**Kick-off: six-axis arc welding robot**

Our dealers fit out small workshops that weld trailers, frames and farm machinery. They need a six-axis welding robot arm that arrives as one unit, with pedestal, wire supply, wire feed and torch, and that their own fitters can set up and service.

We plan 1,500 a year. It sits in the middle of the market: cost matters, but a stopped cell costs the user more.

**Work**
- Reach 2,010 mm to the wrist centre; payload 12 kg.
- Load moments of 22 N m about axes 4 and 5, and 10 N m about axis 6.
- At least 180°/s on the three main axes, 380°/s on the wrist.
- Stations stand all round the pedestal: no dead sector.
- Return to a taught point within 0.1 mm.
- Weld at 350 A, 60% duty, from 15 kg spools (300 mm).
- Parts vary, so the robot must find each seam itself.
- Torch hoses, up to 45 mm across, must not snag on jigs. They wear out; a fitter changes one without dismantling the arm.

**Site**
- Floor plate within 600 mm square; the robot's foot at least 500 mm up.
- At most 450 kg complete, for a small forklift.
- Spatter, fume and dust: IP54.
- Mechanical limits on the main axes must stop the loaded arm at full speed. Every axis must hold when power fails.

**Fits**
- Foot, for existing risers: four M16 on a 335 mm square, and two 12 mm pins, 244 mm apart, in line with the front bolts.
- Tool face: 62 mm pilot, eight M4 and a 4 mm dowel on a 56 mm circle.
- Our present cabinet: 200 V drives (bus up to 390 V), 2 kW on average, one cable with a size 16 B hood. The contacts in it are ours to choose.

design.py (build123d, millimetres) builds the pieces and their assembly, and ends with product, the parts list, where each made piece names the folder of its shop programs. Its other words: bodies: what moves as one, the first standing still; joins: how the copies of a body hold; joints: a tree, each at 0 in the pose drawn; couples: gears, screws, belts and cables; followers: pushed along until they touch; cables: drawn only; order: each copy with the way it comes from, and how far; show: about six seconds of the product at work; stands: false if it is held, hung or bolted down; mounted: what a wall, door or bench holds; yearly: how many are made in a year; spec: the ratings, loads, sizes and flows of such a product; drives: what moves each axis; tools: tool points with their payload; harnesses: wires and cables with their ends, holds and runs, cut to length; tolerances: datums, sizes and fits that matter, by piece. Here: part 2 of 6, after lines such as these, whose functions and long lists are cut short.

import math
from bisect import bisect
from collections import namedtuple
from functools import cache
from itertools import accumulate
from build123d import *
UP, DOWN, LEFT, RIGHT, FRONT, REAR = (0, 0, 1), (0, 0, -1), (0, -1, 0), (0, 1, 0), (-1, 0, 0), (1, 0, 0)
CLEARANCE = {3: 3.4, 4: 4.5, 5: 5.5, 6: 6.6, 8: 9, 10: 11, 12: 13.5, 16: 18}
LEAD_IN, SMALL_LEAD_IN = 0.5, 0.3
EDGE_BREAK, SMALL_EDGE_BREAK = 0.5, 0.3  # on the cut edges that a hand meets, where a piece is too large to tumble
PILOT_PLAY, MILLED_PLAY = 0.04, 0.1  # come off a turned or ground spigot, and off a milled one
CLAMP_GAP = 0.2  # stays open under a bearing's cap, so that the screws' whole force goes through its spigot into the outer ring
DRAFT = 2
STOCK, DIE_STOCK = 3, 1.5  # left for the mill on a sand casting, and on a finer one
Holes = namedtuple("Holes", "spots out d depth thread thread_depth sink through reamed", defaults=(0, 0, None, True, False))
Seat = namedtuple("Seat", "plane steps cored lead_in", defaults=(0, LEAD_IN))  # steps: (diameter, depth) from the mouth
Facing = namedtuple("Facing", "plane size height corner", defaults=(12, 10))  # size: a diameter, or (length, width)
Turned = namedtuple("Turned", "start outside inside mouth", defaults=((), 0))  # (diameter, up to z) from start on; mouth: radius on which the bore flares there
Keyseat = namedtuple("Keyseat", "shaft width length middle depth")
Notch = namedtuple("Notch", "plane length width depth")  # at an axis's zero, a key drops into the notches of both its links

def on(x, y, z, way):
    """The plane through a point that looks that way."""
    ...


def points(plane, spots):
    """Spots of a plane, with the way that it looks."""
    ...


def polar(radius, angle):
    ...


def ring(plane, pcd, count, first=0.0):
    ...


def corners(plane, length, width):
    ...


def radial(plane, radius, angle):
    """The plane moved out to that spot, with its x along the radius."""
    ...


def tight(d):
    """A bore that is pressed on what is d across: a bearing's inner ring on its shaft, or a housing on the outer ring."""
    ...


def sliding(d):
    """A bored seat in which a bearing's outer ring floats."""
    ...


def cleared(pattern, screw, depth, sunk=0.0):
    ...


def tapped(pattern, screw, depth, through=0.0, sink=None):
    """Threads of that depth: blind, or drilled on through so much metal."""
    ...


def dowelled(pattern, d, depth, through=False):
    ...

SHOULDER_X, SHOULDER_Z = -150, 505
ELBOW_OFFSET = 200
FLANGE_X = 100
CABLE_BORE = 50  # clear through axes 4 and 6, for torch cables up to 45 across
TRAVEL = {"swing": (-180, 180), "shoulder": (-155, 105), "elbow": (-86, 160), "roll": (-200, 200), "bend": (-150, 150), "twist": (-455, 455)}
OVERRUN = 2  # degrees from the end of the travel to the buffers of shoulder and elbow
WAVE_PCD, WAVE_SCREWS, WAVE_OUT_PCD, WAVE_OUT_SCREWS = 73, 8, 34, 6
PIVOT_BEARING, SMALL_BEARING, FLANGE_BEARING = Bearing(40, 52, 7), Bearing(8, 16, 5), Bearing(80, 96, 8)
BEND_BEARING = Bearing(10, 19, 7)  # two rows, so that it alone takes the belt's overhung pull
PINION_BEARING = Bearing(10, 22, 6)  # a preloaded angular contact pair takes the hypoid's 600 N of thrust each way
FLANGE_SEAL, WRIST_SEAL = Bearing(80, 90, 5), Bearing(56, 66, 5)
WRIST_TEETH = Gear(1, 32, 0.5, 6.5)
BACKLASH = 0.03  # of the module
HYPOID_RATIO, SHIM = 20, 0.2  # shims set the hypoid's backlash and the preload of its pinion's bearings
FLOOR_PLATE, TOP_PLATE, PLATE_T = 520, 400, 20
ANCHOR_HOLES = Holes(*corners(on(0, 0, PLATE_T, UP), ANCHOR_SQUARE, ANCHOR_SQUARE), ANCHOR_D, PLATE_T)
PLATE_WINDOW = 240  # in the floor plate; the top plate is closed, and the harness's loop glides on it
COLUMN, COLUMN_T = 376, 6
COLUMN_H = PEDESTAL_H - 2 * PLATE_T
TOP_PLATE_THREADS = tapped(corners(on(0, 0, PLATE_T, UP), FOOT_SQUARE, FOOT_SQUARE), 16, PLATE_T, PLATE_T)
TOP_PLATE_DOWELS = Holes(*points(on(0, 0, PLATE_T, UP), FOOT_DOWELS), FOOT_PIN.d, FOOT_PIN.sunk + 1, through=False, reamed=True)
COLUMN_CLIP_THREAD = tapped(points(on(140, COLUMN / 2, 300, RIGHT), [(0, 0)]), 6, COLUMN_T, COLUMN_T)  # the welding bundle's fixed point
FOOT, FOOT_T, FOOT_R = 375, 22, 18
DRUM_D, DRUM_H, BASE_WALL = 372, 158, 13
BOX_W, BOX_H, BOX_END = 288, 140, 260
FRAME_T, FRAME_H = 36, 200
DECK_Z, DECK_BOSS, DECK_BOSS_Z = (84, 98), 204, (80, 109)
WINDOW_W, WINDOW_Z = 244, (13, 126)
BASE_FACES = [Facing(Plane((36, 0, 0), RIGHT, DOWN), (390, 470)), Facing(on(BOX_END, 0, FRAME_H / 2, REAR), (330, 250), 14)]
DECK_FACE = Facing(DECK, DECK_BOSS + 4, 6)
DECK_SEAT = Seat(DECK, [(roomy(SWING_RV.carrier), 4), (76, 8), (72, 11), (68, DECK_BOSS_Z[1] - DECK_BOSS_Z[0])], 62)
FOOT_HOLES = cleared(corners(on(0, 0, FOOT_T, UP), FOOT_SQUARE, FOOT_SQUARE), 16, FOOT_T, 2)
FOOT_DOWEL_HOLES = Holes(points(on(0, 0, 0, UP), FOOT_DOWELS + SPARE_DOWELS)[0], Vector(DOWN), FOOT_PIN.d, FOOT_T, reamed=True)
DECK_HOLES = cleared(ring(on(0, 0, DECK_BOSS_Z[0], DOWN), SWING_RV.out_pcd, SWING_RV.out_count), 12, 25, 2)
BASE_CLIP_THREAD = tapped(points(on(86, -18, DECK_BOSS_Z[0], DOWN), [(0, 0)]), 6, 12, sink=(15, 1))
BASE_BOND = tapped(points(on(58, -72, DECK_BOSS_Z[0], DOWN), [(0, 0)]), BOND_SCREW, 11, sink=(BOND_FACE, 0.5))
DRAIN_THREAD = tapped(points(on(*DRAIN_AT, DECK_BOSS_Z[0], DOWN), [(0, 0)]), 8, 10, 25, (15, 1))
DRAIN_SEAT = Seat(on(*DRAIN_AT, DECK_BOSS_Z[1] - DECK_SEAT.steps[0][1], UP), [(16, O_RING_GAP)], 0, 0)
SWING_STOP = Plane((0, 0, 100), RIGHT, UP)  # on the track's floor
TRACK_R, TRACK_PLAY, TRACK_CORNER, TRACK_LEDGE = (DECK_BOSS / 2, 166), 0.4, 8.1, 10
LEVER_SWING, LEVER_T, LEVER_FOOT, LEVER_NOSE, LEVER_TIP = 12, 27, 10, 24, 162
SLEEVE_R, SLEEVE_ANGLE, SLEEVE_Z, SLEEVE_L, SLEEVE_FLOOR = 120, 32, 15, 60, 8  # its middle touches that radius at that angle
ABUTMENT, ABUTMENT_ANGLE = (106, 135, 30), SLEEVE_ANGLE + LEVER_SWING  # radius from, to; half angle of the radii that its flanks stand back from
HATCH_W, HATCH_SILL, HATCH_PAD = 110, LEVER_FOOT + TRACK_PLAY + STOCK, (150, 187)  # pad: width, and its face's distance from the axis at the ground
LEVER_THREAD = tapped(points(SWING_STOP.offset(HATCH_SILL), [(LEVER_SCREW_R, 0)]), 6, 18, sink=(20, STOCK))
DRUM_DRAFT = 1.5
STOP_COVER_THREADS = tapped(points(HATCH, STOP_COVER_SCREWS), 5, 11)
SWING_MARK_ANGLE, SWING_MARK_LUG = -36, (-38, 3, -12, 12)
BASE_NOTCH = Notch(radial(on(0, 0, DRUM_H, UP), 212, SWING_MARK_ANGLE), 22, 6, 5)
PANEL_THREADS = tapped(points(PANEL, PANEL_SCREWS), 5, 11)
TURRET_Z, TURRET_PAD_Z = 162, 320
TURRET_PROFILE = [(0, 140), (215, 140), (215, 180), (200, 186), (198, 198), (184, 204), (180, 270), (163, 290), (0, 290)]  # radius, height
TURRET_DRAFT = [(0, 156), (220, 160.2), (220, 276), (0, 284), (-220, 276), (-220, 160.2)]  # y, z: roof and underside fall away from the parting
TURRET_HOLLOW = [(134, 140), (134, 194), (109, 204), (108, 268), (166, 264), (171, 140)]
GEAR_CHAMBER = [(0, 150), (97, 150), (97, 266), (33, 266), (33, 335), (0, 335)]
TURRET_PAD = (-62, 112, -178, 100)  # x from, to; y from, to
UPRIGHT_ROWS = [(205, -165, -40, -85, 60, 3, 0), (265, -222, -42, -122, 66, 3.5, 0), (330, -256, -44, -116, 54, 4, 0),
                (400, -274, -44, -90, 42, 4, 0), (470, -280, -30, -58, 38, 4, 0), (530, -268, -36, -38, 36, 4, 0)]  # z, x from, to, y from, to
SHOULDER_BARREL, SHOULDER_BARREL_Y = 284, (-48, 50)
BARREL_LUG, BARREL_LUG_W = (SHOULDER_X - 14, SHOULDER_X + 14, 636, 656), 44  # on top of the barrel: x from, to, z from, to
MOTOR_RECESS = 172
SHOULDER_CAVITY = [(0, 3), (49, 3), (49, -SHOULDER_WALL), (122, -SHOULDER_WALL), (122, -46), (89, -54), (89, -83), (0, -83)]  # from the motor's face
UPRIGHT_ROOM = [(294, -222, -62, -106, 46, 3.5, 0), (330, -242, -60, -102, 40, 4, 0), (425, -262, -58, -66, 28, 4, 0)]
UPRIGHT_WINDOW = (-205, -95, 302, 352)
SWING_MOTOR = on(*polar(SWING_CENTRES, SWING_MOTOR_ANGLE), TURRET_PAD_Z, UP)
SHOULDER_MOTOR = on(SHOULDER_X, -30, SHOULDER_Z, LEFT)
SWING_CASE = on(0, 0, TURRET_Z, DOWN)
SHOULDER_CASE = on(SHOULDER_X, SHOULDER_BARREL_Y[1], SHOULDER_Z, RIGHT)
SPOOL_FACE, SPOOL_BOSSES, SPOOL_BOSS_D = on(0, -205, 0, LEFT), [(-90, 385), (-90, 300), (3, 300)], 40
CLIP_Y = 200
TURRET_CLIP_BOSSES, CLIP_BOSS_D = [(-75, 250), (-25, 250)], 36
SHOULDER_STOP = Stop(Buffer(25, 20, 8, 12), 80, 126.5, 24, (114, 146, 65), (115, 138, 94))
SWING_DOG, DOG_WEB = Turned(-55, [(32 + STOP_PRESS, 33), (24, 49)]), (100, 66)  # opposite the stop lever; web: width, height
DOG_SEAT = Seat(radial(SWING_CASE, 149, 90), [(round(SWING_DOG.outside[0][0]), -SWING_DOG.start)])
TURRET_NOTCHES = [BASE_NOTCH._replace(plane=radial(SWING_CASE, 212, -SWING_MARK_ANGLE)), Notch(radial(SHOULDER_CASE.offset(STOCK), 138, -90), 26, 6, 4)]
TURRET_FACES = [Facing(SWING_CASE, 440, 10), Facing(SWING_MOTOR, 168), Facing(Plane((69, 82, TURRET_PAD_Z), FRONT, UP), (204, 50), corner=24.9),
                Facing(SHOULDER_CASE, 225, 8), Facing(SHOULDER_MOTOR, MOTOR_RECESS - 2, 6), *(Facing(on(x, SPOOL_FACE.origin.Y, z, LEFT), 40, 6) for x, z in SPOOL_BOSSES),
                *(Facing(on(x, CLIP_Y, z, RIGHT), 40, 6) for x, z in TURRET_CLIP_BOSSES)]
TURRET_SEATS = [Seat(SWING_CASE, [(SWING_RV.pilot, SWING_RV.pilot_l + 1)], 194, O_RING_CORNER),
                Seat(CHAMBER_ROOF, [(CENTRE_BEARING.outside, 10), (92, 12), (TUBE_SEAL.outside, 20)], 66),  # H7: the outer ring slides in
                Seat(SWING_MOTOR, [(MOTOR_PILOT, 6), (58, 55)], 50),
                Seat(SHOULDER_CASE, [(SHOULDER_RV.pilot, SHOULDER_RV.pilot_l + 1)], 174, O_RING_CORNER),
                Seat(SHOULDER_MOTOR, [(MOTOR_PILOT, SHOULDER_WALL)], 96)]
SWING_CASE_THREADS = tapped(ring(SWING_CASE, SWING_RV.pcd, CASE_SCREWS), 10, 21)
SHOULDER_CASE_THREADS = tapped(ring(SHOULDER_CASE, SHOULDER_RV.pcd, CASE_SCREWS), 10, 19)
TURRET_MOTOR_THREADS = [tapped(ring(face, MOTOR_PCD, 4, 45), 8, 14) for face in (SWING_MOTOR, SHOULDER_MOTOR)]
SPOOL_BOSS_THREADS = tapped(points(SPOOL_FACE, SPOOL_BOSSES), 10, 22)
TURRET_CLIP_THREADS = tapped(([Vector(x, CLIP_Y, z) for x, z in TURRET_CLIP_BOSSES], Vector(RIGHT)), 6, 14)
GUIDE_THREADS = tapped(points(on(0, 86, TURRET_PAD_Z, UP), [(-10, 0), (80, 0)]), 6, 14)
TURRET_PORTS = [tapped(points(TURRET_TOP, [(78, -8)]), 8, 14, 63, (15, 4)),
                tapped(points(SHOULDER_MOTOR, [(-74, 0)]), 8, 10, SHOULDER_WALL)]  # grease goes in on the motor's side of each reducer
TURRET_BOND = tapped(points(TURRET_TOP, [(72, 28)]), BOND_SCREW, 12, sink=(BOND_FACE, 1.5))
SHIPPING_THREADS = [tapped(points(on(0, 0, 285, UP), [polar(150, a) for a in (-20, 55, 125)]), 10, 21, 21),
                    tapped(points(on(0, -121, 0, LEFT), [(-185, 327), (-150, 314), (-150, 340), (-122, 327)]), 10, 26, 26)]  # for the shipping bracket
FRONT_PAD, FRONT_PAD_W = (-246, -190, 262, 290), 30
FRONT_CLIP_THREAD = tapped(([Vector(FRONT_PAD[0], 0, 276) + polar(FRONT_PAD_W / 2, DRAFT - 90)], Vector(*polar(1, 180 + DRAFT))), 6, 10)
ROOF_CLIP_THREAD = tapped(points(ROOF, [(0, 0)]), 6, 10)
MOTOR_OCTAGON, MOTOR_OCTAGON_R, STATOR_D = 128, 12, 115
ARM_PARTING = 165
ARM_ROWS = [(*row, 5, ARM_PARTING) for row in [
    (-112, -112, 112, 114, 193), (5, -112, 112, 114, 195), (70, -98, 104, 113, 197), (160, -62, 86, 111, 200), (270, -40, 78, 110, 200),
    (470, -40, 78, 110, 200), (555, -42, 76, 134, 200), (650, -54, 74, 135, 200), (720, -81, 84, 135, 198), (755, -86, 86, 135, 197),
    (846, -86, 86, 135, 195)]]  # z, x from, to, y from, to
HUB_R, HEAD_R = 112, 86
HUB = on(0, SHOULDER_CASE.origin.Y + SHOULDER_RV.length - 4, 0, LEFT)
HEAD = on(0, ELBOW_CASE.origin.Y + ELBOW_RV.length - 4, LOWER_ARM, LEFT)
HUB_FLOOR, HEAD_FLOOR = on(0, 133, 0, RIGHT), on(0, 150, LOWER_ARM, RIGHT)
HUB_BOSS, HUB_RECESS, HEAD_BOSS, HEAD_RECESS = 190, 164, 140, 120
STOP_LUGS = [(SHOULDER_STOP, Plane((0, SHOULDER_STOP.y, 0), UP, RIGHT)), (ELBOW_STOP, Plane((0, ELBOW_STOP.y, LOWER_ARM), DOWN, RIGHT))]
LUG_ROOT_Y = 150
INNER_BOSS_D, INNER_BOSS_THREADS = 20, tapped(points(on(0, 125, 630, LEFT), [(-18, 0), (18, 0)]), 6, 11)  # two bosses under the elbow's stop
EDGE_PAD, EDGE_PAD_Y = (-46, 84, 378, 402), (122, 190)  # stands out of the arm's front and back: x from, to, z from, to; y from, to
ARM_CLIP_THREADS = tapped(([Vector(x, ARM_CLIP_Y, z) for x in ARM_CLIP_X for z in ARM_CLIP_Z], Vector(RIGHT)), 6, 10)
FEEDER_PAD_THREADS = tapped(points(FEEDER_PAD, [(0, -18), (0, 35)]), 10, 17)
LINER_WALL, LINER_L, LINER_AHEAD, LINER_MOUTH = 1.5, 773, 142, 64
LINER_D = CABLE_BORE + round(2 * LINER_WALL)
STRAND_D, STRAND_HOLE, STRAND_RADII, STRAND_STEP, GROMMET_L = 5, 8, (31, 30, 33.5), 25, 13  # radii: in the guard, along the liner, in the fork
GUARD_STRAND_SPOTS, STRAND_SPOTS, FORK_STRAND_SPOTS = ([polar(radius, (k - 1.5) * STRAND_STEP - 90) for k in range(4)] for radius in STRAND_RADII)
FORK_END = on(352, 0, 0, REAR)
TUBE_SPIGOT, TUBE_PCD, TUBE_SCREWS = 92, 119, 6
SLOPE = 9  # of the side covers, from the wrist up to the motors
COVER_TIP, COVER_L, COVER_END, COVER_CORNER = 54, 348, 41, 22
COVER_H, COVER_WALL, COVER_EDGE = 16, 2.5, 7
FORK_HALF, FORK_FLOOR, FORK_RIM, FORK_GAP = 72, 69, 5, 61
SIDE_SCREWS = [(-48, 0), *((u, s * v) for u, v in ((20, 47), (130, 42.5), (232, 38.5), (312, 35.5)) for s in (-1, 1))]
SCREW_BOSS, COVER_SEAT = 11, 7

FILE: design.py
COVER_HOLE = [(0, 0), (2.25, 0), (2.6, COVER_SEAT), (3.75, COVER_SEAT), (4.2, COVER_H), (0, COVER_H)]  # cored in the die
BELLY_ROWS = [(140, -20, 30, -48, 48, 3, 0), (210, -42, 50, -58, 58, 3, 0), (280, -61, 60, -64, 64, 3, 0), (325, -76, 66, -68, 68, 3, 0),
              (358, -76, 66, -68, 68, 3, 0)]
BELLY_ROOM = [(206, -33, 30, -50, 50, 3, 0), (280, -53, 30, -56, 56, 3, 0), (331, -64, 30, -58, 58, 3, 0)]
MOTOR_ROOM = (208, 326, 36, 60)  # along the cover from, to; half height; half width
FORK_SLOT = [(-100, FORK_GAP), (118, FORK_GAP), (196, 26)]
BEND_BOSS, BEND_BOSS_Y, PIVOT_BOSS = 92, -38.5, 68
FORK_INNER_FACES = [Facing(Plane((17, y, 0), UP, way), (170, 160), 4) for y, way in ((BEND_BOSS_Y, RIGHT), (63.5, LEFT))]  # the wrist turns between these
LEFT_SIDE, RIGHT_SIDE = (Plane((0, way[1] * FORK_HALF, 0), x_dir=(polar(1, SLOPE)[0], 0, polar(1, SLOPE)[1]), z_dir=way) for way in (LEFT, RIGHT))
BEND_MOTOR_AT, TWIST_MOTOR_AT, MOTOR_SEAT = (238.15, 12), (295.35, -3), 5.5  # for belts 552 and 681 long
BEND_MOTOR, TWIST_MOTOR = (Plane(side.from_local_coords((*spot, -MOTOR_SEAT)), side.x_dir, side.z_dir)
                           for side, spot in ((LEFT_SIDE, BEND_MOTOR_AT), (RIGHT_SIDE, TWIST_MOTOR_AT)))
MOTOR_PLATE, MOTOR_PLATE_SLOTS, MOTOR_WINDOW = (76, 44, 3), [(-31, 0), (31, 0)], (48, 44)
PLUG_WINDOW, PLUG_WINDOWS_AT = (36, 44), [(300, 3), (232, 2)]  # at the far end of each motor
BULKHEAD, BULKHEAD_T = on(342, 0, 0, REAR), 11  # with the liner round the torch cable, it shuts fume out of motors and belts
LINER_BUSH = Turned(-4, [(LINER_MOUTH + 1.2, 6)], [(CABLE_BORE, 0), (LINER_D - 0.8, 6)])  # squeezed 15% in the cored mouth
GROMMET_HOLES = Holes(*points(BULKHEAD, FORK_STRAND_SPOTS), STRAND_HOLE, BULKHEAD_T)
GROMMET = Turned(-GROMMET_L, [(STRAND_HOLE + 0.4, 0), (11, 2)], [(STRAND_D, 2)])
BEND_REDUCER = on(0, -56, 0, RIGHT)
FORK_FACES = [*(Facing(Plane(side.from_local_coords((150, 0)), side.x_dir, side.z_dir), (440, 140), 6) for side in (LEFT_SIDE, RIGHT_SIDE)),
              Facing(on(FORK_END.origin.X, 0, 10, REAR), (170, 200)), *(Facing(seat, (82, 45), 6, 5) for seat in (BEND_MOTOR, TWIST_MOTOR)),
              *(Facing(seat.offset(-8), MOTOR_WINDOW, 8, 5) for seat in (BEND_MOTOR, TWIST_MOTOR)),
              *(Facing(Plane(side.from_local_coords((*spot, -13.5)), side.x_dir, side.z_dir), PLUG_WINDOW, 11, 5)
                for side, spot in zip((LEFT_SIDE, RIGHT_SIDE), PLUG_WINDOWS_AT))]
FORK_SEATS = [Seat(LEFT_SIDE, [(81, 16), (66, 37)], 58), Seat(RIGHT_SIDE, [(sliding(PIVOT_BEARING.outside), 11.5)]),  # the pivot's bearing floats
              Seat(FORK_END, [(TUBE_SPIGOT, 4)], 86), Seat(BULKHEAD, [(LINER_D + 0.4, BULKHEAD_T)], LINER_D - 2 * STOCK)]
SIDE_THREADS = [tapped(points(side, SIDE_SCREWS), 4, 6.5) for side in (LEFT_SIDE, RIGHT_SIDE)]
MOTOR_PLATE_THREADS = [tapped(points(seat, MOTOR_PLATE_SLOTS), 4, 8, 10) for seat in (BEND_MOTOR, TWIST_MOTOR)]
BEND_REDUCER_THREADS = tapped(ring(on(0, BEND_REDUCER.origin.Y, 0, LEFT), WAVE_PCD, WAVE_SCREWS, 22.5), 3, 9.5)
FORK_USER_THREADS = [tapped(points(on(0, way[1] * 69, -20, way), [(255, 0), (310, 0)]), 8, 23, 23) for way in (LEFT, RIGHT)]  # for the user's valves
FORK_PLUGS_SUNK = (9, 4)
FORK_THREADS = tapped(ring(FORK_END, TUBE_PCD, TUBE_SCREWS), 6, 13)
INPUT_CAP = Turned(-16.5, [(26, -12), (80, -8), (50.4 - PILOT_PLAY, -6.5)], [(BEND_BEARING.outside + 0.04, -9.5), (16.5, -6.5)])
INPUT_CAP_HOLES = cleared(ring(on(0, 0, -12, DOWN), WAVE_PCD, WAVE_SCREWS, 22.5), 3, 4)
INPUT_CAP_PORTS = tapped(ring(on(0, 0, -12, DOWN), 38, 2, 90), 6, 5.5, 5.5)
BEND_SHAFT = Turned(56.5, [(8, 62), (12, 65.5), (BEND_BEARING.bore, 72.5), (8, 79.5)])  # from the arm's middle plane
TWIST_SHAFT = Turned(42, [(7.98, 47.1), (10, 54), (11.5, 67.5), (8, 79.5)])
IDLER_SHAFT = Turned(42, [(8, 47), (10, 54), (8, 59)])
SHAFT_FLAT, PULLEY_Y, PULLEY_W, PULLEY_BORE_L = 3, 72.5, 11.5, 7.5
BEND_FLATS = [(BEND_SHAFT.start, 62), (PULLEY_Y, 79.5)]
PULLEY_THREAD = tapped(points(on(0, 0, 79.5, UP), [(0, 0)]), 3, 7)
GENERATOR_THREAD = tapped(points(on(0, 0, BEND_SHAFT.start, DOWN), [(0, 0)]), 3, 7)
WRIST_KEY = Keyseat(10, 3, 6, 50.5, 1.8)

# ---------------------------------------------------------------- wrist

WRIST_D, WRIST_REAR, WRIST_FRONT = 114, on(-48.5, 0, 0, REAR), on(-89.5, 0, 0, FRONT)
NOSE_PAD = (-24, 24, 46, 58)  # a flat on the nose's back: y from, to, z from, to
CHEEK_GAP, CHEEK_R, CHEEK_ROOT = 27, 34, 42
LEFT_CHEEK = on(0, -37, 0, LEFT)
TRAIN_ANGLE, TRAIN_STEP = 18, WRIST_TEETH.module * WRIST_TEETH.teeth
GEAR_CHEEK = Plane((0, 54, 0), x_dir=(-polar(1, TRAIN_ANGLE)[0], 0, -polar(1, TRAIN_ANGLE)[1]), z_dir=RIGHT)
GEAR_POCKET, LID_T, LID_R = (37, 7), 8.5, (CHEEK_R, 27)
LID_SCREWS = [(-27, 0), *((u, s * v) for u, v in ((20, 26), (54, 23.3)) for s in (-1, 1))]
LID_DOWELS, LID_DATUM = [(0, 27), (37, -24.5)], (0, -27, 0)
TRAIN = [Plane(GEAR_CHEEK.from_local_coords((k * TRAIN_STEP, 0, -GEAR_POCKET[1])), GEAR_CHEEK.x_dir, RIGHT) for k in range(3)]
WRIST_FACES = [Facing(TRAIN[1].offset(GEAR_POCKET[1]), (150, 110), 5), Facing(LEFT_CHEEK, 76, 3), Facing(WRIST_FRONT, 130, 3)]
TRAIN_SEATS = [[(tight(SMALL_BEARING.outside), SMALL_BEARING.width), (12, 5.5)], [(sliding(SMALL_BEARING.outside), SMALL_BEARING.width), (12, 5.5)],
               [(PINION_BEARING.outside, PINION_BEARING.width), (14.5, 20)]]  # each bearing has one ring pressed, and one that slides in
WRIST_SEATS = [Seat(WRIST_FRONT, [(tight(FLANGE_BEARING.outside), 9.5), (90, 11), (86, 23), (74, 35.5), (WRIST_SEAL.outside, 41)], 52),
               Seat(LEFT_CHEEK, [(50 + PILOT_PLAY, 2)]), *(Seat(station, steps, 0, SMALL_LEAD_IN) for station, steps in zip(TRAIN, TRAIN_SEATS))]
CHEEK_THREADS = tapped(ring(LEFT_CHEEK.offset(-2), WAVE_OUT_PCD, WAVE_OUT_SCREWS), 5, 8, 8)
LID_THREADS = tapped(points(GEAR_CHEEK, LID_SCREWS), 3, 6)
LID_DOWEL_SEATS = Holes(*points(GEAR_CHEEK, LID_DOWELS), 3, 6, through=False, reamed=True)
FLANGE_CAP_PCD, FLANGE_CAP_SCREWS, FLANGE_CAP_FIRST = 105, 6, -15
FLANGE_CAP_THREADS = tapped(ring(WRIST_FRONT, FLANGE_CAP_PCD, FLANGE_CAP_SCREWS, FLANGE_CAP_FIRST), 3, 8.5)
LID_SEATS = [Seat(on(k * TRAIN_STEP, 0, 0, DOWN), steps, 0, SMALL_LEAD_IN) for k, steps in enumerate((
    [(18, LID_T)], [(sliding(SMALL_BEARING.outside), SMALL_BEARING.width + SHIM), (12, 5.5)], [(PINION_BEARING.outside, PINION_BEARING.width + SHIM), (15, 7.3)]))]
BEND_MARK, BEND_MARK_LUG = (62, 15), (-10, -0.5, -6, 6)  # radius and angle on the gear lid
LID_NOTCH, FORK_NOTCH = Notch(radial(on(0, 0, LID_T, UP), *BEND_MARK), 9, 3, 1), Notch(radial(GEAR_CHEEK.offset(16), *BEND_MARK), 9, 3, 7)
LID_HOLES = cleared(points(on(0, 0, LID_T, UP), LID_SCREWS), 3, LID_T, 3.5)
LID_DOWEL_HOLES = Holes(points(Plane.XY, LID_DOWELS)[0], Vector(DOWN), 3, LID_T, reamed=True)
# All four grease ports lie clear of the fork. The spur train is filled at the cheek's rim and vents at the lid's tip; the hypoid has two in the nose.
LID_PORT = tapped(points(on(2.5 * TRAIN_STEP, 0, LID_T, UP), [(0, 0)]), 6, LID_T, LID_T)
WRIST_PORTS = [tapped(([mouth.origin], mouth.x_dir), 6, 8, wall) for mouth, wall in (
    (radial(GEAR_CHEEK.offset(-5.5), CHEEK_R, 135), 15.5), *((radial(WRIST_FRONT.offset(-28.5), WRIST_D / 2, angle), 20) for angle in (-50, 130)))]
PIVOT_PCD = 28
PIVOT_THREADS = tapped(ring(on(0, 0, LID_T, UP), PIVOT_PCD, 4, 45), 4, LID_T, LID_T)
PIVOT = Turned(4, [(18 - PILOT_PLAY, LID_T), (40, 17), (44, 18.5)], [(13, 13.5), (SMALL_BEARING.outside + PILOT_PLAY, 18.5)])
PIVOT_HOLES = cleared(ring(on(0, 0, 18.5, UP), PIVOT_PCD, 4, 45), 4, 10, 4.5)
WRIST_GEAR = Turned(0, [(12.5, 0.5), (34, 6.5), (12.5, 7)], [(10.02, 7)])
HYPOID_PINION = Turned(28, [(13.6, 39), (12.5, 41), (PINION_BEARING.bore, 59.8)])
PINION_THREAD = tapped(points(on(0, 0, HYPOID_PINION.outside[-1][1], UP), [(0, 0)]), 5, 8)  # its screw clamps both inner rings and the gear
HYPOID_RING = Turned(68, [(84, 80 - SHIM)], [(70.5, 73), (56, 80 - SHIM)])  # from the wrist centre toward the tool
HYPOID_PCD = 64
HYPOID_HOLES = cleared(ring(on(0, 0, 73, DOWN), HYPOID_PCD, 8, 22.5), 3, 7)
# A shim at the flange's collar is chosen so that the bearing's inner ring stands proud: the hypoid ring clamps it, and then beds on the flange
FLANGE_SHIM, FLANGE_NIP = (80.8, 84.8), 0.02
# The tool's face: 50 bore, 62 pilot, 8 x M4 and a 4 H7 dowel on 56
TOOL_FLANGE = Turned(49, [(56, 80 + FLANGE_NIP), (FLANGE_BEARING.bore, 88 + SHIM), (85, 89.7), (FLANGE_SEAL.bore, 95), (62 - PILOT_PLAY, FLANGE_X)],
                     [(CABLE_BORE, FLANGE_X)])
TOOL_PCD = 56
TOOL_THREADS = tapped(ring(on(0, 0, FLANGE_X, UP), TOOL_PCD, 8), 4, 8)
TOOL_DOWEL = dowelled(ring(on(0, 0, FLANGE_X, UP), TOOL_PCD, 1, 22.5), 4, 6)
HYPOID_THREADS = tapped(ring(on(0, 0, TOOL_FLANGE.outside[0][1], DOWN), HYPOID_PCD, 8, 22.5), 3, 7)
FLANGE_CAP = Turned(88, [(FLANGE_BEARING.outside - MILLED_PLAY, CLAMP_GAP - WRIST_FRONT.origin.X), (WRIST_D, 95)], [(87, 90), (FLANGE_SEAL.outside, 95)])
FLANGE_CAP_HOLES = cleared(ring(on(0, 0, 95, UP), FLANGE_CAP_PCD, FLANGE_CAP_SCREWS, FLANGE_CAP_FIRST), 3, 7, 3)
TOOL_NOTCH, FLANGE_CAP_NOTCH = (Notch(radial(on(0, 0, 95, UP), radius, -90), 7, 3, 1) for radius in (35.5, 54))

# ---------------------------------------------------------------- welding gear

TORCH_ADAPTER = Turned(97, [(88, 112)], [(62, FLANGE_X), (44, 112)])
TORCH_ADAPTER_HOLES = cleared(ring(on(0, 0, 112, UP), TOOL_PCD, 8), 4, 12, 6)
TORCH_PCD = 76
TORCH_THREADS = tapped(ring(on(0, 0, 112, UP), TORCH_PCD, 4, 45), 5, 15, 15)
ADAPTER_DOWELS = [TOOL_DOWEL._replace(out=Vector(DOWN)), dowelled(ring(on(0, 0, 112, UP), TORCH_PCD, 1), 4, 6)]  # blind, to keep the insulation
TORCH_MOUNT = [(2.5, 71), (12, 71), (12, 75), (15, 75), (15, 85), (12, 85), (12, 101), (21.5, 101), (21.98, 101.5), (21.98, 112), (44, 112), (44, 119),
               (31, 119), (31, 190), (28, 192), (28, 204), (17, 228), (17, 262), (2.5, 262)]
COUPLING_D, COUPLING_PITCH, COUPLING_MOUTH, COUPLING_SEAT, COUPLING_SLOT = 26, 1.5, 58, 68, 4
TORCH_SWIVEL = Turned(43, [(42, 100.5)], [(32, COUPLING_MOUTH), (COUPLING_D, COUPLING_SEAT), (5, 70.95), (24.04, 74.95), (30.04, 85.05), (24.04, 100.5)])
# The torch cable ends in a tube nut that screws into the swivel, and is slim enough to be drawn back through the liner
TORCH_COUPLING = Turned(COUPLING_MOUTH - COUPLING_SLOT, [(COUPLING_D, COUPLING_SEAT)], [(20, 62), (5, COUPLING_SEAT)])
SWIVEL_ARM, SWIVEL_PCD, SWIVEL_FLATS, SWIVEL_FLOAT = (104, 16, 3), 92, 38, 0.8
SWIVEL_THREADS = tapped(ring(WRIST_REAR, SWIVEL_PCD, 2, 90), 4, 9)
TORCH_SEAT = on(0, 0, 119, UP)
TORCH_HOLES = cleared(ring(TORCH_SEAT, TORCH_PCD, 4, 45), 5, 7)
MOUNT_DOWEL = ADAPTER_DOWELS[1]._replace(out=Vector(DOWN))
SENSOR_FOOT_SPOTS = [polar(TORCH_PCD / 2, a) for a in (90, 180, 270)]
MOUNT_THREADS = tapped(points(TORCH_SEAT, SENSOR_FOOT_SPOTS), 5, 7, 7)
NECK_D, NECK_STRAIGHT, NECK_BEND, NECK_ANGLE, NECK_END = 20, 60, 80, 22, 28
NOZZLE = [(0, 0), (15, 0), (15, 24), (13, 27), (13, 58), (9.5, 76), (8, 76), (8, 50), (3.5, 50), (3, 75), (0, 75)]
SENSOR_BRACKET_T, SENSOR_BRACKET_Y, SENSOR_BRACKET_L, SENSOR_BRACKET_W = 3, 68, 255, 92
SENSOR, SENSOR_AT, SENSOR_SCREWS = (38, 72, 110), 192, (56, 90)
TORCH_SOCKET, SENSOR_SOCKET = Plane(Rot(Z=22.5) * on(0, -36, 145, LEFT).location), on(-46, -22, SENSOR_AT - SENSOR[2] / 2 - 5, DOWN)
SENSOR_FLANGES = (54, 20)  # the bracket is a channel, so deep at its foot and at its tip
SENSOR_FOOT_T, SENSOR_FOOT_END, SENSOR_SADDLE, SCREW_RELIEF = 6, 9, 62.2, 11
SENSOR_FOOT_HOLES = cleared(points(Plane.XY.offset(SENSOR_FOOT_T), SENSOR_FOOT_SPOTS), 5, SENSOR_FOOT_T)
SENSOR_HOLES = cleared(corners(on(-SENSOR_BRACKET_Y, 0, SENSOR_AT, FRONT), *SENSOR_SCREWS), 4, SENSOR_BRACKET_T)
SENSOR_THREADS = tapped(corners(on(SENSOR_BRACKET_T - SENSOR_BRACKET_Y, 0, SENSOR_AT, FRONT), *SENSOR_SCREWS), 4, 8)
FEEDER_OUTLINE, FEEDER_Y = [(126, 86), (326, 86), (326, 362), (62, 362), (62, 280), (118, 270)], (-70, 70)
FEEDER_HEADS = [(-62, 350), (60, 350), (6, 330), (30, 330), (-62, 124), (-62, 100), (-8, 100), (26, 100), (60, 100)]  # y, z of the screws in its back
FEEDER_FEET = [(x, y) for x in (150, 308) for y in (-52, 52)]
SHELF, SHELF_Z, BRACKET_T = (84, 328, -72, 72), 76, 6
FEEDER_THREADS = tapped(([Vector(x, y, SHELF_Z + BRACKET_T) for x, y in FEEDER_FEET], Vector(DOWN)), 6, 12)
FEEDER_INLET, FEEDER_OUTLET = on(366, 0, ELBOW_OFFSET, REAR), on(98, 0, ELBOW_OFFSET, FRONT)
EURO_THREAD, EURO_PITCH, EURO_L = 33, 2, 16  # the Euro central connector's union nut
FEEDER_PLUG = Turned(-12, [(44, 8), (30, 32), (22, 48)], [(EURO_THREAD, 0), (5, 48)])
FEEDER_PORTS = [(on(110, -46, z, FRONT), d) for z, d in ((246, 26), (212, 12), (176, 22))]  # welding current, gas, control
BRACKET_L, BRACKET_BOTTOM, BRACKET_W = 175, -70, 76
BRACKET_WINDOW, BRACKET_WINDOW_R = [(-7, -34), (7, -34), (26, 60), (-26, 60)], 6  # y, z in the rear leg
BRACKET_HOLES = cleared(points(on(BRACKET_T, 0, 0, REAR), [(0, spot.Z) for spot in FEEDER_PAD_THREADS.spots]), 10, BRACKET_T)
SPOOL_AT, SPOOL_PLATE_T = (112, 508), 6
SPOOL_PLATE = [(-112, 274), (70, 274), (190, 450), (190, 622), (90, 622), (-112, 418)]
SPOOL_CLIPS = [(160, 610), (-42, 284)]
SPOOL_PCD = 80
SPOOL_PLATE_THREADS = tapped(ring(on(*SPOOL_AT, SPOOL_PLATE_T, UP), SPOOL_PCD, 4, 45), 6, SPOOL_PLATE_T, SPOOL_PLATE_T)
SPOOL_CLIP_THREAD = tapped(points(on(0, 0, SPOOL_PLATE_T, UP), SPOOL_CLIPS), 6, SPOOL_PLATE_T, SPOOL_PLATE_T)
SHELL_D, SHELL_H, SHELL_WALL, SHELL_EDGE, CUP_DRAFT = 324, 85, 2.5, 12, 3  # 2 clear of a 305 spool that hangs on a 53 bore
LID_D, LID_H, LID_CONE, LID_LAP, LID_ANGLES = 331, 66, 24, 14, (60, 180, 300)
LID_BAND, LID_STEP = 28, 2.5  # the band round its rim
SPOOL_D, SPOOL_W, SPOOL_BORE, SPOOL_START = 300, 103, 50.5, 16  # ISO 544 S 300
SPOOL_PLAY = 0.8  # endwise, with the nut tight on the spindle's shoulder
SPOOL_END = SPOOL_START + SPOOL_W + SPOOL_PLAY
SPINDLE = Turned(SHELL_WALL, [(96, 10), (62, SPOOL_START), (50.2, SPOOL_END), (40, 134)], [(28, 134)])
SPINDLE_HOLES = cleared(ring(on(0, 0, 10, UP), SPOOL_PCD, 4, 45), 6, 7.5, 2)
SPOOL_NUT = Turned(SPOOL_END, [(76, 124), (56, 133)], [(40, 133)])
SHELL_HOLES = cleared(ring(on(0, 0, SHELL_WALL, UP), SPOOL_PCD, 4, 45), 6, SHELL_WALL)
CLIP_RELIEF = Holes(*points(on(-SPOOL_AT[0], -SPOOL_AT[1], SHELL_WALL, UP), SPOOL_CLIPS[:1]), 8, SHELL_WALL)
OUTLET_AT, OUTLET_Z, OUTLET_SLANT = 63, 44, 34  # the wire leaves straight, on a tangent to its winding
OUTLET_L, OUTLET_H, OUTLET_W, OUTLET_HEEL, OUTLET_SCREWS = 40, 24, 28, 16, (10, 16)  # screws: degrees round the shell, and apart
FORMING_ROOM = 0.25  # a formed wall may come out so much thicker
SADDLE_R = SHELL_D / 2 + FORMING_ROOM - (SHELL_H - OUTLET_Z) * math.tan(math.radians(CUP_DRAFT))
SADDLE = Plane(Rot(Z=OUTLET_AT - 90) * Pos(0, SADDLE_R, OUTLET_Z) * Rot(X=-CUP_DRAFT))  # y points out of the shell's wall
OUTLET_MOUTH = Plane(polar(OUTLET_L, OUTLET_SLANT), x_dir=polar(1, OUTLET_SLANT + 90), z_dir=polar(1, OUTLET_SLANT))
OUTLET_THREAD, OUTLET_BORE = tapped(points(OUTLET_MOUTH, [(0, 0)]), 10, 23), Holes(*points(OUTLET_MOUTH, [(0, 0)]), 4, OUTLET_L + 4)
SADDLE_FOOT = Plane(Pos(Y=-SADDLE_R) * Rot(Z=-OUTLET_SCREWS[0]) * on(0, SADDLE_R, 0, RIGHT).location)
SADDLE_THREADS = tapped(ring(-SADDLE_FOOT.offset(-FORMING_ROOM), OUTLET_SCREWS[1], 2, 90), 3, 9)
SADDLE_HOLES = cleared(ring(Plane(SADDLE.location * SADDLE_FOOT.location), OUTLET_SCREWS[1], 2, 90), 3, 4)
WIRE_HOLE = Holes([SADDLE.origin], SADDLE.y_dir, 16, 4)
CONDUIT_FITTING = Turned(-20, [(10, 0), (19, 56)], [(4, 56)])
LID_NUT = Turned(-4.4, [(8, -3.2), (5.75, -0.5)], [(4, -0.5)])
LID_NUT_HOLES = [Holes([Vector(*polar(SHELL_D / 2, a), SHELL_H - LID_LAP / 2)], Vector(*polar(1, a)), 5.6, 4) for a in LID_ANGLES]
LID_SCREW_HOLES = [Holes([Vector(*polar((LID_D + FORMING_ROOM) / 2, a), LID_H - LID_LAP / 2)], Vector(*polar(1, a)), CLEARANCE[4], 4) for a in LID_ANGLES]
MAIN_BUNDLE, ARM_BUNDLE, ELBOW_BUNDLE, BRANCH_BUNDLE, WELD_BUNDLE = 21, 23, 16, 10, 22
PLATE_SPACER = (6.6, 16, 50)  # bore, across, long
CLIP_W, CLIP_WALL, CLIP_LEGS, CLIP_REACH = 15, 2.8, 2, 8


# ---------------------------------------------------------------- sculpted bodies

def section(x, y0, y1, z0, z1, n, mid, slope):
    """The outline across X at x: y0 to y1 wide at height mid, z0 to z1 high. n: 2 an ellipse, 6 nearly square. Both halves lean in by slope."""
    y, half, edges = (y0 + y1) / 2, (y1 - y0) / 2, []
    for high in (z1 - mid, z0 - mid):
        lean = min(slope * abs(high), 0.6 * half)
        turns = [k * math.pi / 400 for k in range(401)]
        rise = [abs(math.sin(t)) ** (2 / n) if 0 < k < 400 else 0 for k, t in enumerate(turns)]
        fine = [(x, y + (half - lean * r) * math.copysign(abs(math.cos(t)) ** (2 / n), math.cos(t)), mid + high * r) for t, r in zip(turns, rise)]
        run = [0, *accumulate(math.dist(a, b) for a, b in zip(fine, fine[1:]))]
        spots = [(bisect(run, s := run[-1] * k / 12) - 1, s) for k in range(1, 12)]
        inner = [Vector(fine[i]) + (Vector(fine[i + 1]) - Vector(fine[i])) * ((s - run[i]) / (run[i + 1] - run[i])) for i, s in spots]
        ways = [Vector(0, -lean, way * high).normalized() * (run[-1] / 12) for way in (1, -1)]
        edges.append(Edge.make_spline([Vector(fine[0]), *inner, Vector(fine[-1])], ways, parameters=list(range(13)), scale=False))
    return Wire(edges)

def rounded(row, depth, how):
    """Rows that close an end over depth: a "barrel" about Z, or "flat" with an edge of that radius."""
    x, y0, y1, z0, z1, n, mid = row
    y, out = (y0 + y1) / 2, []
    for f in (0.12, 0.2, 0.3, 0.4, 0.5, 0.6, 0.7, 0.8, 0.87, 0.93, 0.97, 0.99, 1):
        fy, fz, edge = (f, 1 - (1 - f) ** 4 * 1.3, 0) if how == "barrel" else (1, 1, abs(depth) * (1 - f))
        out.append((x + depth * (1 - math.sqrt(1 - f * f)), y + (y0 - y) * fy + edge, y + (y1 - y) * fy - edge,
                    mid + (z0 - mid) * fz + edge, mid + (z1 - mid) * fz - edge, n, mid))
    return out


def even(rows):
    """Rows at even steps, on curves that pass through the given ones and never overshoot them."""
    steps = [math.hypot(b[0] - a[0], max(abs(v - u) for u, v in zip(a[1:5], b[1:5]))) for a, b in zip(rows, rows[1:])]
    rates = [[(v - u) / h for u, v in zip(a, b)] for a, b, h in zip(rows, rows[1:], steps)]
    slopes = [rates[0], *([2 * p * q / (p + q) if p * q > 0 else 0 for p, q in zip(a, b)] for a, b in zip(rates, rates[1:])), rates[-1]]
    out, count = [], min(max(round(sum(steps) / 22), 12), 40)
    for i in range(count):
        s, k = i * sum(steps) / (count - 1), 0
        while k < len(steps) - 1 and s > steps[k]:
            s, k = s - steps[k], k + 1
        t, h = s / steps[k], steps[k]
        out.append([(1 + 2 * t) * (1 - t) ** 2 * a + t * (1 - t) ** 2 * h * p + t * t * (3 - 2 * t) * b + t * t * (t - 1) * h * q
                    for a, b, p, q in zip(rows[k], rows[k + 1], slopes[k], slopes[k + 1])])
    return out


def sculpted(rows, plane, start=None, end=None):
    """A smooth solid along the plane's X through rows (x, y0, y1, z0, z1, n, mid), drafted along its Z."""
    if start:
        rows = rounded(rows[0], *start) + rows[1:]
    if end:
        rows = rows[:-1] + rounded(rows[-1], -end[0], end[1])[::-1]
    rows = even(rows)
    near = [(rows[max(k - 1, 0)], rows[min(k + 1, len(rows) - 1)]) for k in range(len(rows))]
    steep = [min(math.hypot(1, max(abs(b[1] - a[1]), abs(b[2] - a[2])) / (b[0] - a[0])), 4) for a, b in near]
    return Solid.make_loft([plane * section(*row, math.tan(math.radians(DRAFT)) * s) for row, s in zip(rows, steep)])


STANDING = Plane((0, 0, 0), x_dir=UP, z_dir=RIGHT)  # rows run up, and the mould parts crosswise


# ---------------------------------------------------------------- features; those that return nothing work on the open BuildPart

def outline(corner_points, radius=0.0):
    with BuildSketch() as sketch:
        with BuildLine():
            Polyline(*corner_points, close=True)
        make_face()
        if radius:
            fillet(sketch.vertices(), radius)
    face = sketch.face()
    return face if face.normal_at().Z > 0 else -face


def rectangle(x0, x1, y0, y1, radius=0.0):
    return outline([(x0, y0), (x1, y0), (x1, y1), (x0, y1)], radius)


def lobed(r1, r2, centres):
    """Two circles along x, and the tangents between them."""
    angle = math.degrees(math.acos((r1 - r2) / centres))
    (x1, y1), (x2, y2) = polar(r1, angle), polar(r2, angle)
    with BuildSketch() as sketch:
        with BuildLine():
            ThreePointArc((x1, y1), (-r1, 0), (x1, -y1))
            Line((x1, -y1), (centres + x2, -y2))
            ThreePointArc((centres + x2, -y2), (centres + r2, 0), (centres + x2, y2))
            Line((centres + x2, y2), (x1, y1))
        make_face()
    return sketch.face()


def prism(face, plane, length, mode=Mode.ADD):
    extrude(plane * face, amount=length, dir=plane.z_dir, mode=mode)


def drafted(face, plane, length, edge=0.0, draft=DRAFT):
    """A face drawn up from the plane with draft, and rounded at its far end."""
    with BuildPart() as block:
        extrude(face, amount=abs(length), taper=draft)
        if edge:
            fillet(block.edges().group_by(Axis.Z)[-1], edge)
    return plane * (block.part if length > 0 else block.part.mirror(Plane.XY))


def boss(plane, d, length, edge=0.0, draft=DRAFT):
    """A round boss with draft, d across at the plane."""
    with BuildPart() as cone:
        Cone(d / 2, d / 2 - length * math.tan(math.radians(draft)), length, align=(Align.CENTER, Align.CENTER, Align.MIN))
        if edge:
            fillet(cone.edges().sort_by(Axis.Z)[-1], edge)
    return plane * cone.part


def draft_ends(x0, x1):
    """Cuts the body to length, with draft from a parting at y = 0."""
    half, lean = 200, 200 * math.tan(math.radians(DRAFT))
    prism(outline([(x0, 0), (x0 + lean, half), (x1 - lean, half), (x1, 0), (x1 - lean, -half), (x0 + lean, -half)]), Plane.XY.offset(-400), 800, Mode.INTERSECT)


def blend(body, radius):
    """Rounds the edges in which the last feature meets the body."""
    fillet(body.edges(Select.NEW), radius)


def outer_edge(part, plane):
    """The outline of a part's largest face in that plane."""
    level = [face for face in part.faces().filter_by(plane) if abs(plane.to_local_coords(face.center()).Z) < 0.01]
    return max(level, key=lambda face: face.outer_wire().length).outer_wire()


def break_edges(body, *planes, size=EDGE_BREAK):
    for plane in planes:
        chamfer(outer_edge(body.part, plane).edges(), size)


def rod(plane, d, start, end):
    return Solid.make_cylinder(d / 2, end - start, plane.offset(start))


def revolved(profile, plane=Plane.XY, radius=0.0):
    """A profile of (radius, height) turned about the plane's Z, its corners rounded."""
    with BuildPart() as solid:
        with BuildSketch(Plane.XZ) as half:
            add(outline(profile))
            if radius:
                fillet([v for v in half.vertices() if v.X > 0], radius)
        revolve(axis=Axis.Z)
    return plane * solid.part


def stepped(start, steps, side, lead_in):
    """One side of a turned piece as (radius, z), with a lead-in on each edge that stands out. side: 1 outside, -1 inside."""
    line = []
    for k, (d, end) in enumerate(steps):
        begin = steps[k - 1][1] if k else start
        for z, other, way in ((begin, k - 1, 1), (end, k + 1, -1)):
            rise = side * (d - steps[other][0]) / 2 if 0 <= other < len(steps) else lead_in
            size = min(lead_in, rise) if rise > 0.1 and end - begin > 2 * lead_in else 0
            line += [(d / 2 - side * size, z), (d / 2, z + way * size)][::way] if size else [(d / 2, z)]
    return [p for p, before in zip(line, [None, *line]) if not before or math.dist(p, before) > 1e-6]


def turn(piece, lead_in=LEAD_IN):
    outer, inner = stepped(piece.start, piece.outside, 1, lead_in), stepped(piece.start, piece.inside, -1, lead_in)
    end = piece.outside[-1][1]
    floor = piece.inside[-1][1] if piece.inside else piece.start
    if piece.mouth:
        inner[:2] = [(piece.inside[0][0] / 2, piece.start)]
    with BuildSketch(Plane.XZ) as half:
        add(outline(outer + ([(0, end), (0, floor)] if floor < end else []) + inner[::-1]))
        if piece.mouth:
            fillet(half.vertices().sort_by_distance(inner[0])[0], piece.mouth)
    revolve(half.sketch, axis=Axis.Z)


def face_off(*facings):
    for facing in facings:
        if isinstance(facing.size, tuple):
            length, width = facing.size
            prism(rectangle(-length / 2, length / 2, -width / 2, width / 2, facing.corner), facing.plane, facing.height, Mode.SUBTRACT)
        else:
            add(rod(facing.plane, facing.size, 0, facing.height), mode=Mode.SUBTRACT)


def bore(*seats):
    for seat in seats:
        (mouth, _), top = seat.steps[0], -seat.lead_in
        profile = [(0, 0)] + [(mouth / 2 + seat.lead_in, 0)] * bool(seat.lead_in)
        for d, depth in seat.steps:
            profile, top = profile + [(d / 2, top), (d / 2, -depth)], -depth
        add(revolved(profile + [(0, top)], seat.plane), mode=Mode.SUBTRACT)


def drill(*sets):
    tools = []
    for holes in sets:
        steps = [step for step in (holes.sink, holes.thread and (holes.thread, holes.thread_depth)) if step]
        steps += [(holes.d, holes.depth)] * (holes.depth > holes.thread_depth)
        profile, top = [(0, 0)], 0
        for k, (d, depth) in enumerate(steps):
            depth += holes.through and k == len(steps) - 1
            profile, top = profile + [(d / 2, top), (d / 2, -depth)], -depth
        point = 0 if holes.through else holes.d / 2 / math.tan(math.radians(70))
        tool = revolved(profile + [(0, top - point)])
        tools += [Plane(spot, z_dir=holes.out) * tool for spot in holes.spots]
    add(tools, mode=Mode.SUBTRACT)


def cut_notches(*notches):
    for notch in notches:
        prism(slot(notch.length, notch.width), notch.plane.offset(1), -notch.depth - 1, Mode.SUBTRACT)


def sector(inner, outer, half_angle, set_back, root, tip):
    """Part of a ring about +x, its flanks set back from the radii at that angle. It has these sizes on z = 0, and is drafted from z = root to z = tip."""
    low, high = (z * math.tan(math.radians(DRAFT)) for z in (root, tip))
    with BuildPart() as block:
        add(revolved([(inner + low, root), (outer - low, root), (outer - high, tip), (inner + high, tip)]))
        split(bisect_by=Plane.XZ, keep=Keep.BOTTOM)
        split(bisect_by=Plane(Rot(Z=half_angle) * Pos(Y=-set_back) * Rot(X=DRAFT) * Plane.XZ.location))
        mirror(about=Plane.XZ)
        fillet([edge for edge in block.edges() if edge.bounding_box().size.Z > 1], 1.5)
    return block.part


def arc_band(inner, outer, half_angle, beyond, corner=0.0):
    """Part of a flat ring about +x. Its ends are parallel to the radii at that angle, and lie so far beyond them."""
    angles = {r: half_angle + math.degrees(math.asin(beyond / r)) for r in (inner, outer)}
    with BuildSketch() as band:
        with BuildLine():
            for r, angle in angles.items():
                CenterArc((0, 0), r, -angle, 2 * angle)
            for side in (-1, 1):
                Line(*(polar(r, side * angle) for r, angle in angles.items()))
        make_face()
        if corner:
            fillet(band.vertices(), corner)
    return band.face()


def stop_lug(stop, plane):
    inner, outer, tip = stop.lug
    return -plane * sector(inner, outer, stop.half_angle, stop.buffer.length, stop.y - LUG_ROOT_Y, stop.y - tip)


def stop_block(stop, face, lug_angles):
    """The block on a reducer's face that fills what the lug doesn't sweep between these angles."""
    (inner, outer, tip), (first, last), root = stop.block, sorted(lug_angles), face.origin.Y - stop.y
    block = sector(inner, outer, 180 - (last - first) / 2 - stop.half_angle - OVERRUN, 0, root, tip - stop.y)
    return face.offset(-root) * (Rot(Z=180 + (first + last) / 2) * block)


def cut_teeth(gear):
    """Involute gaps of 20 degrees; a tooth stands on +x."""
    pitch = gear.module * gear.teeth / 2
    base, root, tip = pitch * math.cos(math.radians(20)), pitch - 1.25 * gear.module, pitch + 1.1 * gear.module
    involute = lambda r: math.degrees(math.tan(math.acos(base / r)) - math.acos(base / r))
    half_gap = lambda r: 90 / gear.teeth + math.degrees(BACKLASH * gear.module / 2 / pitch) + involute(max(r, base)) - involute(pitch)
    foot = max(root, base)
    flank = [polar(r, half_gap(r)) for r in (foot, (foot + tip) / 2, tip)]
    other = [(x, -y) for x, y in flank]
    floor = [polar(root, s * half_gap(root)) for s in (1, -1)] if root < base else []
    with BuildSketch() as gap:
        with BuildLine():
            ThreePointArc(*flank)
            ThreePointArc(*other)
            Polyline(flank[0], *floor, other[0])
            Polyline(flank[2], (tip + gear.module, 0), other[2])
        make_face()
    space = Solid.extrude(Pos(Z=gear.start) * gap.face(), (0, 0, gear.end - gear.start))
    add([Rot(Z=(k + 0.5) * 360 / gear.teeth) * space for k in range(gear.teeth)], mode=Mode.SUBTRACT)


def key_plane(key):
    return Plane((key.shaft / 2 - key.depth, 0, key.middle), x_dir=UP, z_dir=REAR)


def key_height(key):
    return min(key.width, 7)


def slot(length, width):
    with BuildSketch() as sketch:
        SlotOverall(length, width)
    return sketch.face()


def cut_keyseat(key):
    prism(slot(key.length, key.width), key_plane(key), key.depth + 1, Mode.SUBTRACT)


def keyway_top(key):
    return key.shaft / 2 - key.depth + key_height(key) + 0.2


def cut_keyway(key, start, end):
    prism(rectangle(0, keyway_top(key), -key.width / 2, key.width / 2), Plane.XY.offset(start), end - start, Mode.SUBTRACT)


def cut_flat(start, end):
    prism(rectangle(SHAFT_FLAT, 6, -4, 4), Plane.XY.offset(start), end - start, Mode.SUBTRACT)


def cut_d_bore(start, end):
    with BuildSketch() as hole:
        Circle(SMALL_BEARING.bore / 2)
        add(rectangle(SHAFT_FLAT, 6, -4, 4), mode=Mode.SUBTRACT)
    prism(hole.face(), Plane.XY.offset(start), end - start, Mode.SUBTRACT)


def folded(line, t):
    """The section of a sheet t thick whose middle follows the line, bent at an inner radius of 1.5 t."""
    with BuildSketch() as sheet:
        with BuildLine():
            FilletPolyline(*line, radius=2 * t)
        trace(line_width=t)
    return sheet.face()


def octagon():
    with BuildSketch() as sketch:
        RegularPolygon(MOTOR_OCTAGON / 2, 8, major_radius=False, rotation=22.5)
        fillet(sketch.vertices(), MOTOR_OCTAGON_R)
    return sketch.face()


def hexagon(across):
    with BuildSketch() as sketch:
        RegularPolygon(across / 2, 6, major_radius=False)
    return sketch.face()


def cover_outline(grow=0.0):
    """A side cover seen from the side: round at the wrist, and narrowing to two round corners over the motors."""
    tip, corner = COVER_TIP + grow, COVER_CORNER + grow
    cx, cy = COVER_L - COVER_CORNER, COVER_END - COVER_CORNER
    angle = math.degrees(math.atan2(cy, cx) + math.acos((tip - corner) / math.hypot(cx, cy)))
    a = polar(tip, angle)
    b, c, d = ((cx + polar(corner, turned)[0], cy + polar(corner, turned)[1]) for turned in (angle, angle / 2, 0))
    with BuildSketch() as sketch:
        with BuildLine():
            ThreePointArc(a, (-tip, 0), (a[0], -a[1]))
            for s in (1, -1):
                Line((a[0], s * a[1]), (b[0], s * b[1]))
                ThreePointArc(*((x, s * y) for x, y in (b, c, d)))
            Line(d, (d[0], -d[1]))
        make_face()
    return sketch.face()


# ---------------------------------------------------------------- pedestal

def make_floor_plate():
    with BuildPart() as plate:
        with BuildSketch():
            RectangleRounded(FLOOR_PLATE, FLOOR_PLATE, 30)
            Circle(PLATE_WINDOW / 2, mode=Mode.SUBTRACT)
        extrude(amount=PLATE_T)
        chamfer(plate.edges().filter_by(Plane.XY), EDGE_BREAK)
        drill(ANCHOR_HOLES)
    return plate.part


def make_column_half():
    middle = (COLUMN - COLUMN_T) / 2
    with BuildPart() as half:
        prism(folded([(0, -middle), (middle, -middle), (middle, middle), (0, middle)], COLUMN_T), Plane.XY, COLUMN_H)
        drill(COLUMN_CLIP_THREAD)
    return half.part


def make_top_plate():
    with BuildPart() as plate:
        with BuildSketch():
            RectangleRounded(TOP_PLATE, TOP_PLATE, 12)
        extrude(amount=PLATE_T)
        break_edges(plate, Plane.XY, Plane.XY.offset(PLATE_T))
        drill(TOP_PLATE_THREADS, TOP_PLATE_DOWELS)
    return plate.part


# ---------------------------------------------------------------- cast links: skin, hollow, and the machined piece

@cache
def base_skin():
    ground = Plane.XY.offset(-STOCK)
    rear, (pad_w, pad_y), (inner, outer) = BOX_END + 2 * STOCK, HATCH_PAD, TRACK_R
    with BuildPart() as skin:
        add(drafted(rectangle(-FOOT / 2, FOOT / 2, -FOOT / 2, FOOT / 2, FOOT_R), ground, FOOT_T + STOCK, 3))
        add(boss(ground, DRUM_D, DRUM_H + STOCK, 3, DRUM_DRAFT))
        blend(skin, 8)
        add(drafted(rectangle(0, rear - 12, -BOX_W / 2 + 2, BOX_W / 2 - 2, 12), ground, BOX_H + STOCK, 6, 1.5))
        blend(skin, 8)
        add(drafted(rectangle(BOX_END - FRAME_T, rear, -BOX_W / 2 - 2, BOX_W / 2 + 2, 10), ground, FRAME_H + STOCK, 3, 1.1))
        blend(skin, 8)
        add(drafted(rectangle(-pad_w / 2, pad_w / 2, 140, pad_y, 6), ground, DRUM_H + STOCK, draft=DRUM_DRAFT))
        add(boss(on(0, 0, DRUM_H, DOWN), DRUM_D - 2 * BASE_WALL - 8, DRUM_H - DECK_Z[1], 6), mode=Mode.SUBTRACT)
        add(boss(Plane.XY.offset(DECK_Z[1] - 1), DECK_BOSS + 16, DECK_BOSS_Z[1] + STOCK - DECK_Z[1] + 1, draft=30))
        blend(skin, 8)
        add([SWING_STOP * sector(r, outer + 6, ABUTMENT_ANGLE + 18, 0, -5, top) for r, top in ((inner - 6, STOCK), (outer - STOCK, TRACK_LEDGE))])
        add([SWING_STOP * (Rot(Z=side * (ABUTMENT_ANGLE + ABUTMENT[2])) * sector(*ABUTMENT, SLEEVE_L / 2 - STOCK, -5, LEVER_T)) for side in (-1, 1)])
        add(drafted(rectangle(outer - 20, pad_y + 20, -HATCH_W / 2, HATCH_W / 2), SWING_STOP.offset(HATCH_SILL + 50), -50, 6), mode=Mode.SUBTRACT)
        add(drafted(rectangle(*SWING_MARK_LUG, 4), BASE_NOTCH.plane.offset(-30), 30))
    return skin.part


@cache
def base_hollow():
    """The room under the deck, and the connector box behind it."""
    with BuildPart() as room:
        prism(rectangle(-WINDOW_W / 2, WINDOW_W / 2, *WINDOW_Z, 10), on(60, 0, 0, REAR), BOX_END - 20)
        add(rod(Plane.XY, DRUM_D - 10, DECK_Z[0], DRUM_H), mode=Mode.SUBTRACT)
        add(boss(Plane.XY.offset(-STOCK), DRUM_D - 2 * BASE_WALL, DECK_Z[0] + STOCK, 6, 1.5))
        add(boss(on(0, 0, DECK_Z[0] + 1, DOWN), DECK_BOSS + 6, DECK_Z[0] + 1 - DECK_BOSS_Z[0], draft=30), mode=Mode.SUBTRACT)
        add(rod(Plane.XY, DECK_SEAT.cored, 0, DECK_BOSS_Z[1] + STOCK))
    return room.part


def lever_track():
    return arc_band(*TRACK_R, ABUTMENT_ANGLE, SLEEVE_L / 2, TRACK_CORNER)


def make_base():
    with BuildPart() as base:
        add(base_skin())
        add(base_hollow(), mode=Mode.SUBTRACT)
        face_off(*BASE_FACES, DECK_FACE)
        prism(lever_track(), SWING_STOP, LEVER_T + 1, Mode.SUBTRACT)
        bore(DECK_SEAT, DRAIN_SEAT)
        drill(FOOT_HOLES, FOOT_DOWEL_HOLES, DECK_HOLES, BASE_CLIP_THREAD, BASE_BOND, DRAIN_THREAD, PANEL_THREADS, LEVER_THREAD, STOP_COVER_THREADS)
        cut_notches(BASE_NOTCH)
    return base.part


@cache
def turret_skin():
    x0, x1, y0, y1 = TURRET_PAD
    left, right = on(SHOULDER_X, 0, SHOULDER_Z, LEFT), on(SHOULDER_X, 0, SHOULDER_Z, RIGHT)
    with BuildPart() as skin:
        add(revolved(TURRET_PROFILE, radius=5))
        prism(outline(TURRET_DRAFT), on(-220, 0, 0, REAR), 440, Mode.INTERSECT)
        add(sculpted(UPRIGHT_ROWS, STANDING))
        blend(skin, 12)
        add([boss(left, SHOULDER_BARREL, -SHOULDER_BARREL_Y[0], 30), boss(right, SHOULDER_BARREL, SHOULDER_BARREL_Y[1] + STOCK)])
        blend(skin, 12)
        add([drafted(rectangle(x0, x1, 225, TURRET_PAD_Z + 9, 14), Plane.XZ, -y, 5) for y in (y0, y1)])
        add([boss(on(x, 0, z, LEFT), SPOOL_BOSS_D, STOCK - SPOOL_FACE.origin.Y) for x, z in SPOOL_BOSSES])
        blend(skin, 5)
        add([boss(on(x, 0, z, RIGHT), CLIP_BOSS_D, CLIP_Y + STOCK) for x, z in TURRET_CLIP_BOSSES])
        blend(skin, 12)
        add(boss(SHOULDER_MOTOR.offset(STOCK), MOTOR_RECESS, 110, draft=-5), mode=Mode.SUBTRACT)
        blend(skin, 12)
        add([drafted(rectangle(*FRONT_PAD, 4), Plane.XZ, width, 3) for width in (FRONT_PAD_W, -6)])
        add([drafted(rectangle(*BARREL_LUG, 4), Plane.XZ, width, 3) for width in (-BARREL_LUG_W, 6)])
        blend(skin, 3)
        add(stop_block(SHOULDER_STOP, SHOULDER_CASE, [angle - 90 for angle in TRAVEL["shoulder"]]))
    return skin.part


@cache
def turret_hollow():
    """The swing gears' chamber, and the ring of air round it."""
    with BuildPart() as room:
        add(revolved(TURRET_HOLLOW, radius=8))
        add(rod(SWING_MOTOR, 116, -104, 0), mode=Mode.SUBTRACT)
        prism(rectangle(-50, 30, -DOG_WEB[0] / 2, DOG_WEB[0] / 2), DOG_SEAT.plane.offset(30), -DOG_WEB[1] - 30, Mode.SUBTRACT)
        add(revolved(GEAR_CHAMBER))
        add([rod(SWING_MOTOR, 62, -93, -54), rod(SWING_MOTOR, 50, -60, 15)])
    return room.part


@cache
def upright_hollow():
    """The room in the upright under the shoulder, with its window toward the arm."""
    with BuildPart() as room:
        add(sculpted(UPRIGHT_ROOM, STANDING))
        add(rod(SHOULDER_CASE, SHOULDER_BARREL - 12, -96, 0), mode=Mode.SUBTRACT)
        add(rod(SHOULDER_MOTOR, MOTOR_RECESS + 42, 0, 120), mode=Mode.SUBTRACT)
        prism(rectangle(*UPRIGHT_WINDOW, 20), Plane.XZ, -90)
    return room.part


def make_turret():
    with BuildPart() as turret:
        add(turret_skin())
        add([turret_hollow(), upright_hollow(), revolved(SHOULDER_CAVITY, SHOULDER_MOTOR)], mode=Mode.SUBTRACT)
        face_off(*TURRET_FACES)
        break_edges(turret, SWING_CASE)
        bore(*TURRET_SEATS, DOG_SEAT)
        drill(SWING_CASE_THREADS, SHOULDER_CASE_THREADS, *TURRET_MOTOR_THREADS, SPOOL_BOSS_THREADS, TURRET_CLIP_THREADS, TURRET_BOND,
              GUIDE_THREADS, FRONT_CLIP_THREAD, ROOF_CLIP_THREAD, *TURRET_PORTS, *SHIPPING_THREADS)
        cut_notches(*TURRET_NOTCHES)
    return turret.part


@cache
def lower_arm_skin():
    with BuildPart() as skin:
        add(sculpted(ARM_ROWS, STANDING, (HUB_R, "barrel"), (HEAD_R, "barrel")))
        for face, d in ((HUB, HUB_BOSS), (HEAD, HEAD_BOSS)):
            add(boss(face.offset(-32), d, 32 + STOCK, draft=4))
        add([stop_lug(*lug) for lug in STOP_LUGS])
        blend(skin, 6)
        add([boss(Plane(spot, z_dir=RIGHT).offset(-9), 28, 9 + STOCK, draft=10) for spot in ARM_CLIP_THREADS.spots])
        blend(skin, 8)
        add([boss(on(*spot, LEFT).offset(-15), INNER_BOSS_D, 15, 2, 6) for spot in INNER_BOSS_THREADS.spots])
        blend(skin, 3)
        add([drafted(rectangle(*EDGE_PAD, 6), Plane.XZ.offset(-ARM_PARTING), ARM_PARTING - y, 3) for y in EDGE_PAD_Y])
        blend(skin, 3)
    return skin.part


def screw_recesses():
    return [boss(Plane(floor.offset(80).origin, z_dir=LEFT), d + 8, 80, 4, 3) for floor, d in ((HUB_FLOOR, HUB_RECESS), (HEAD_FLOOR, HEAD_RECESS))]
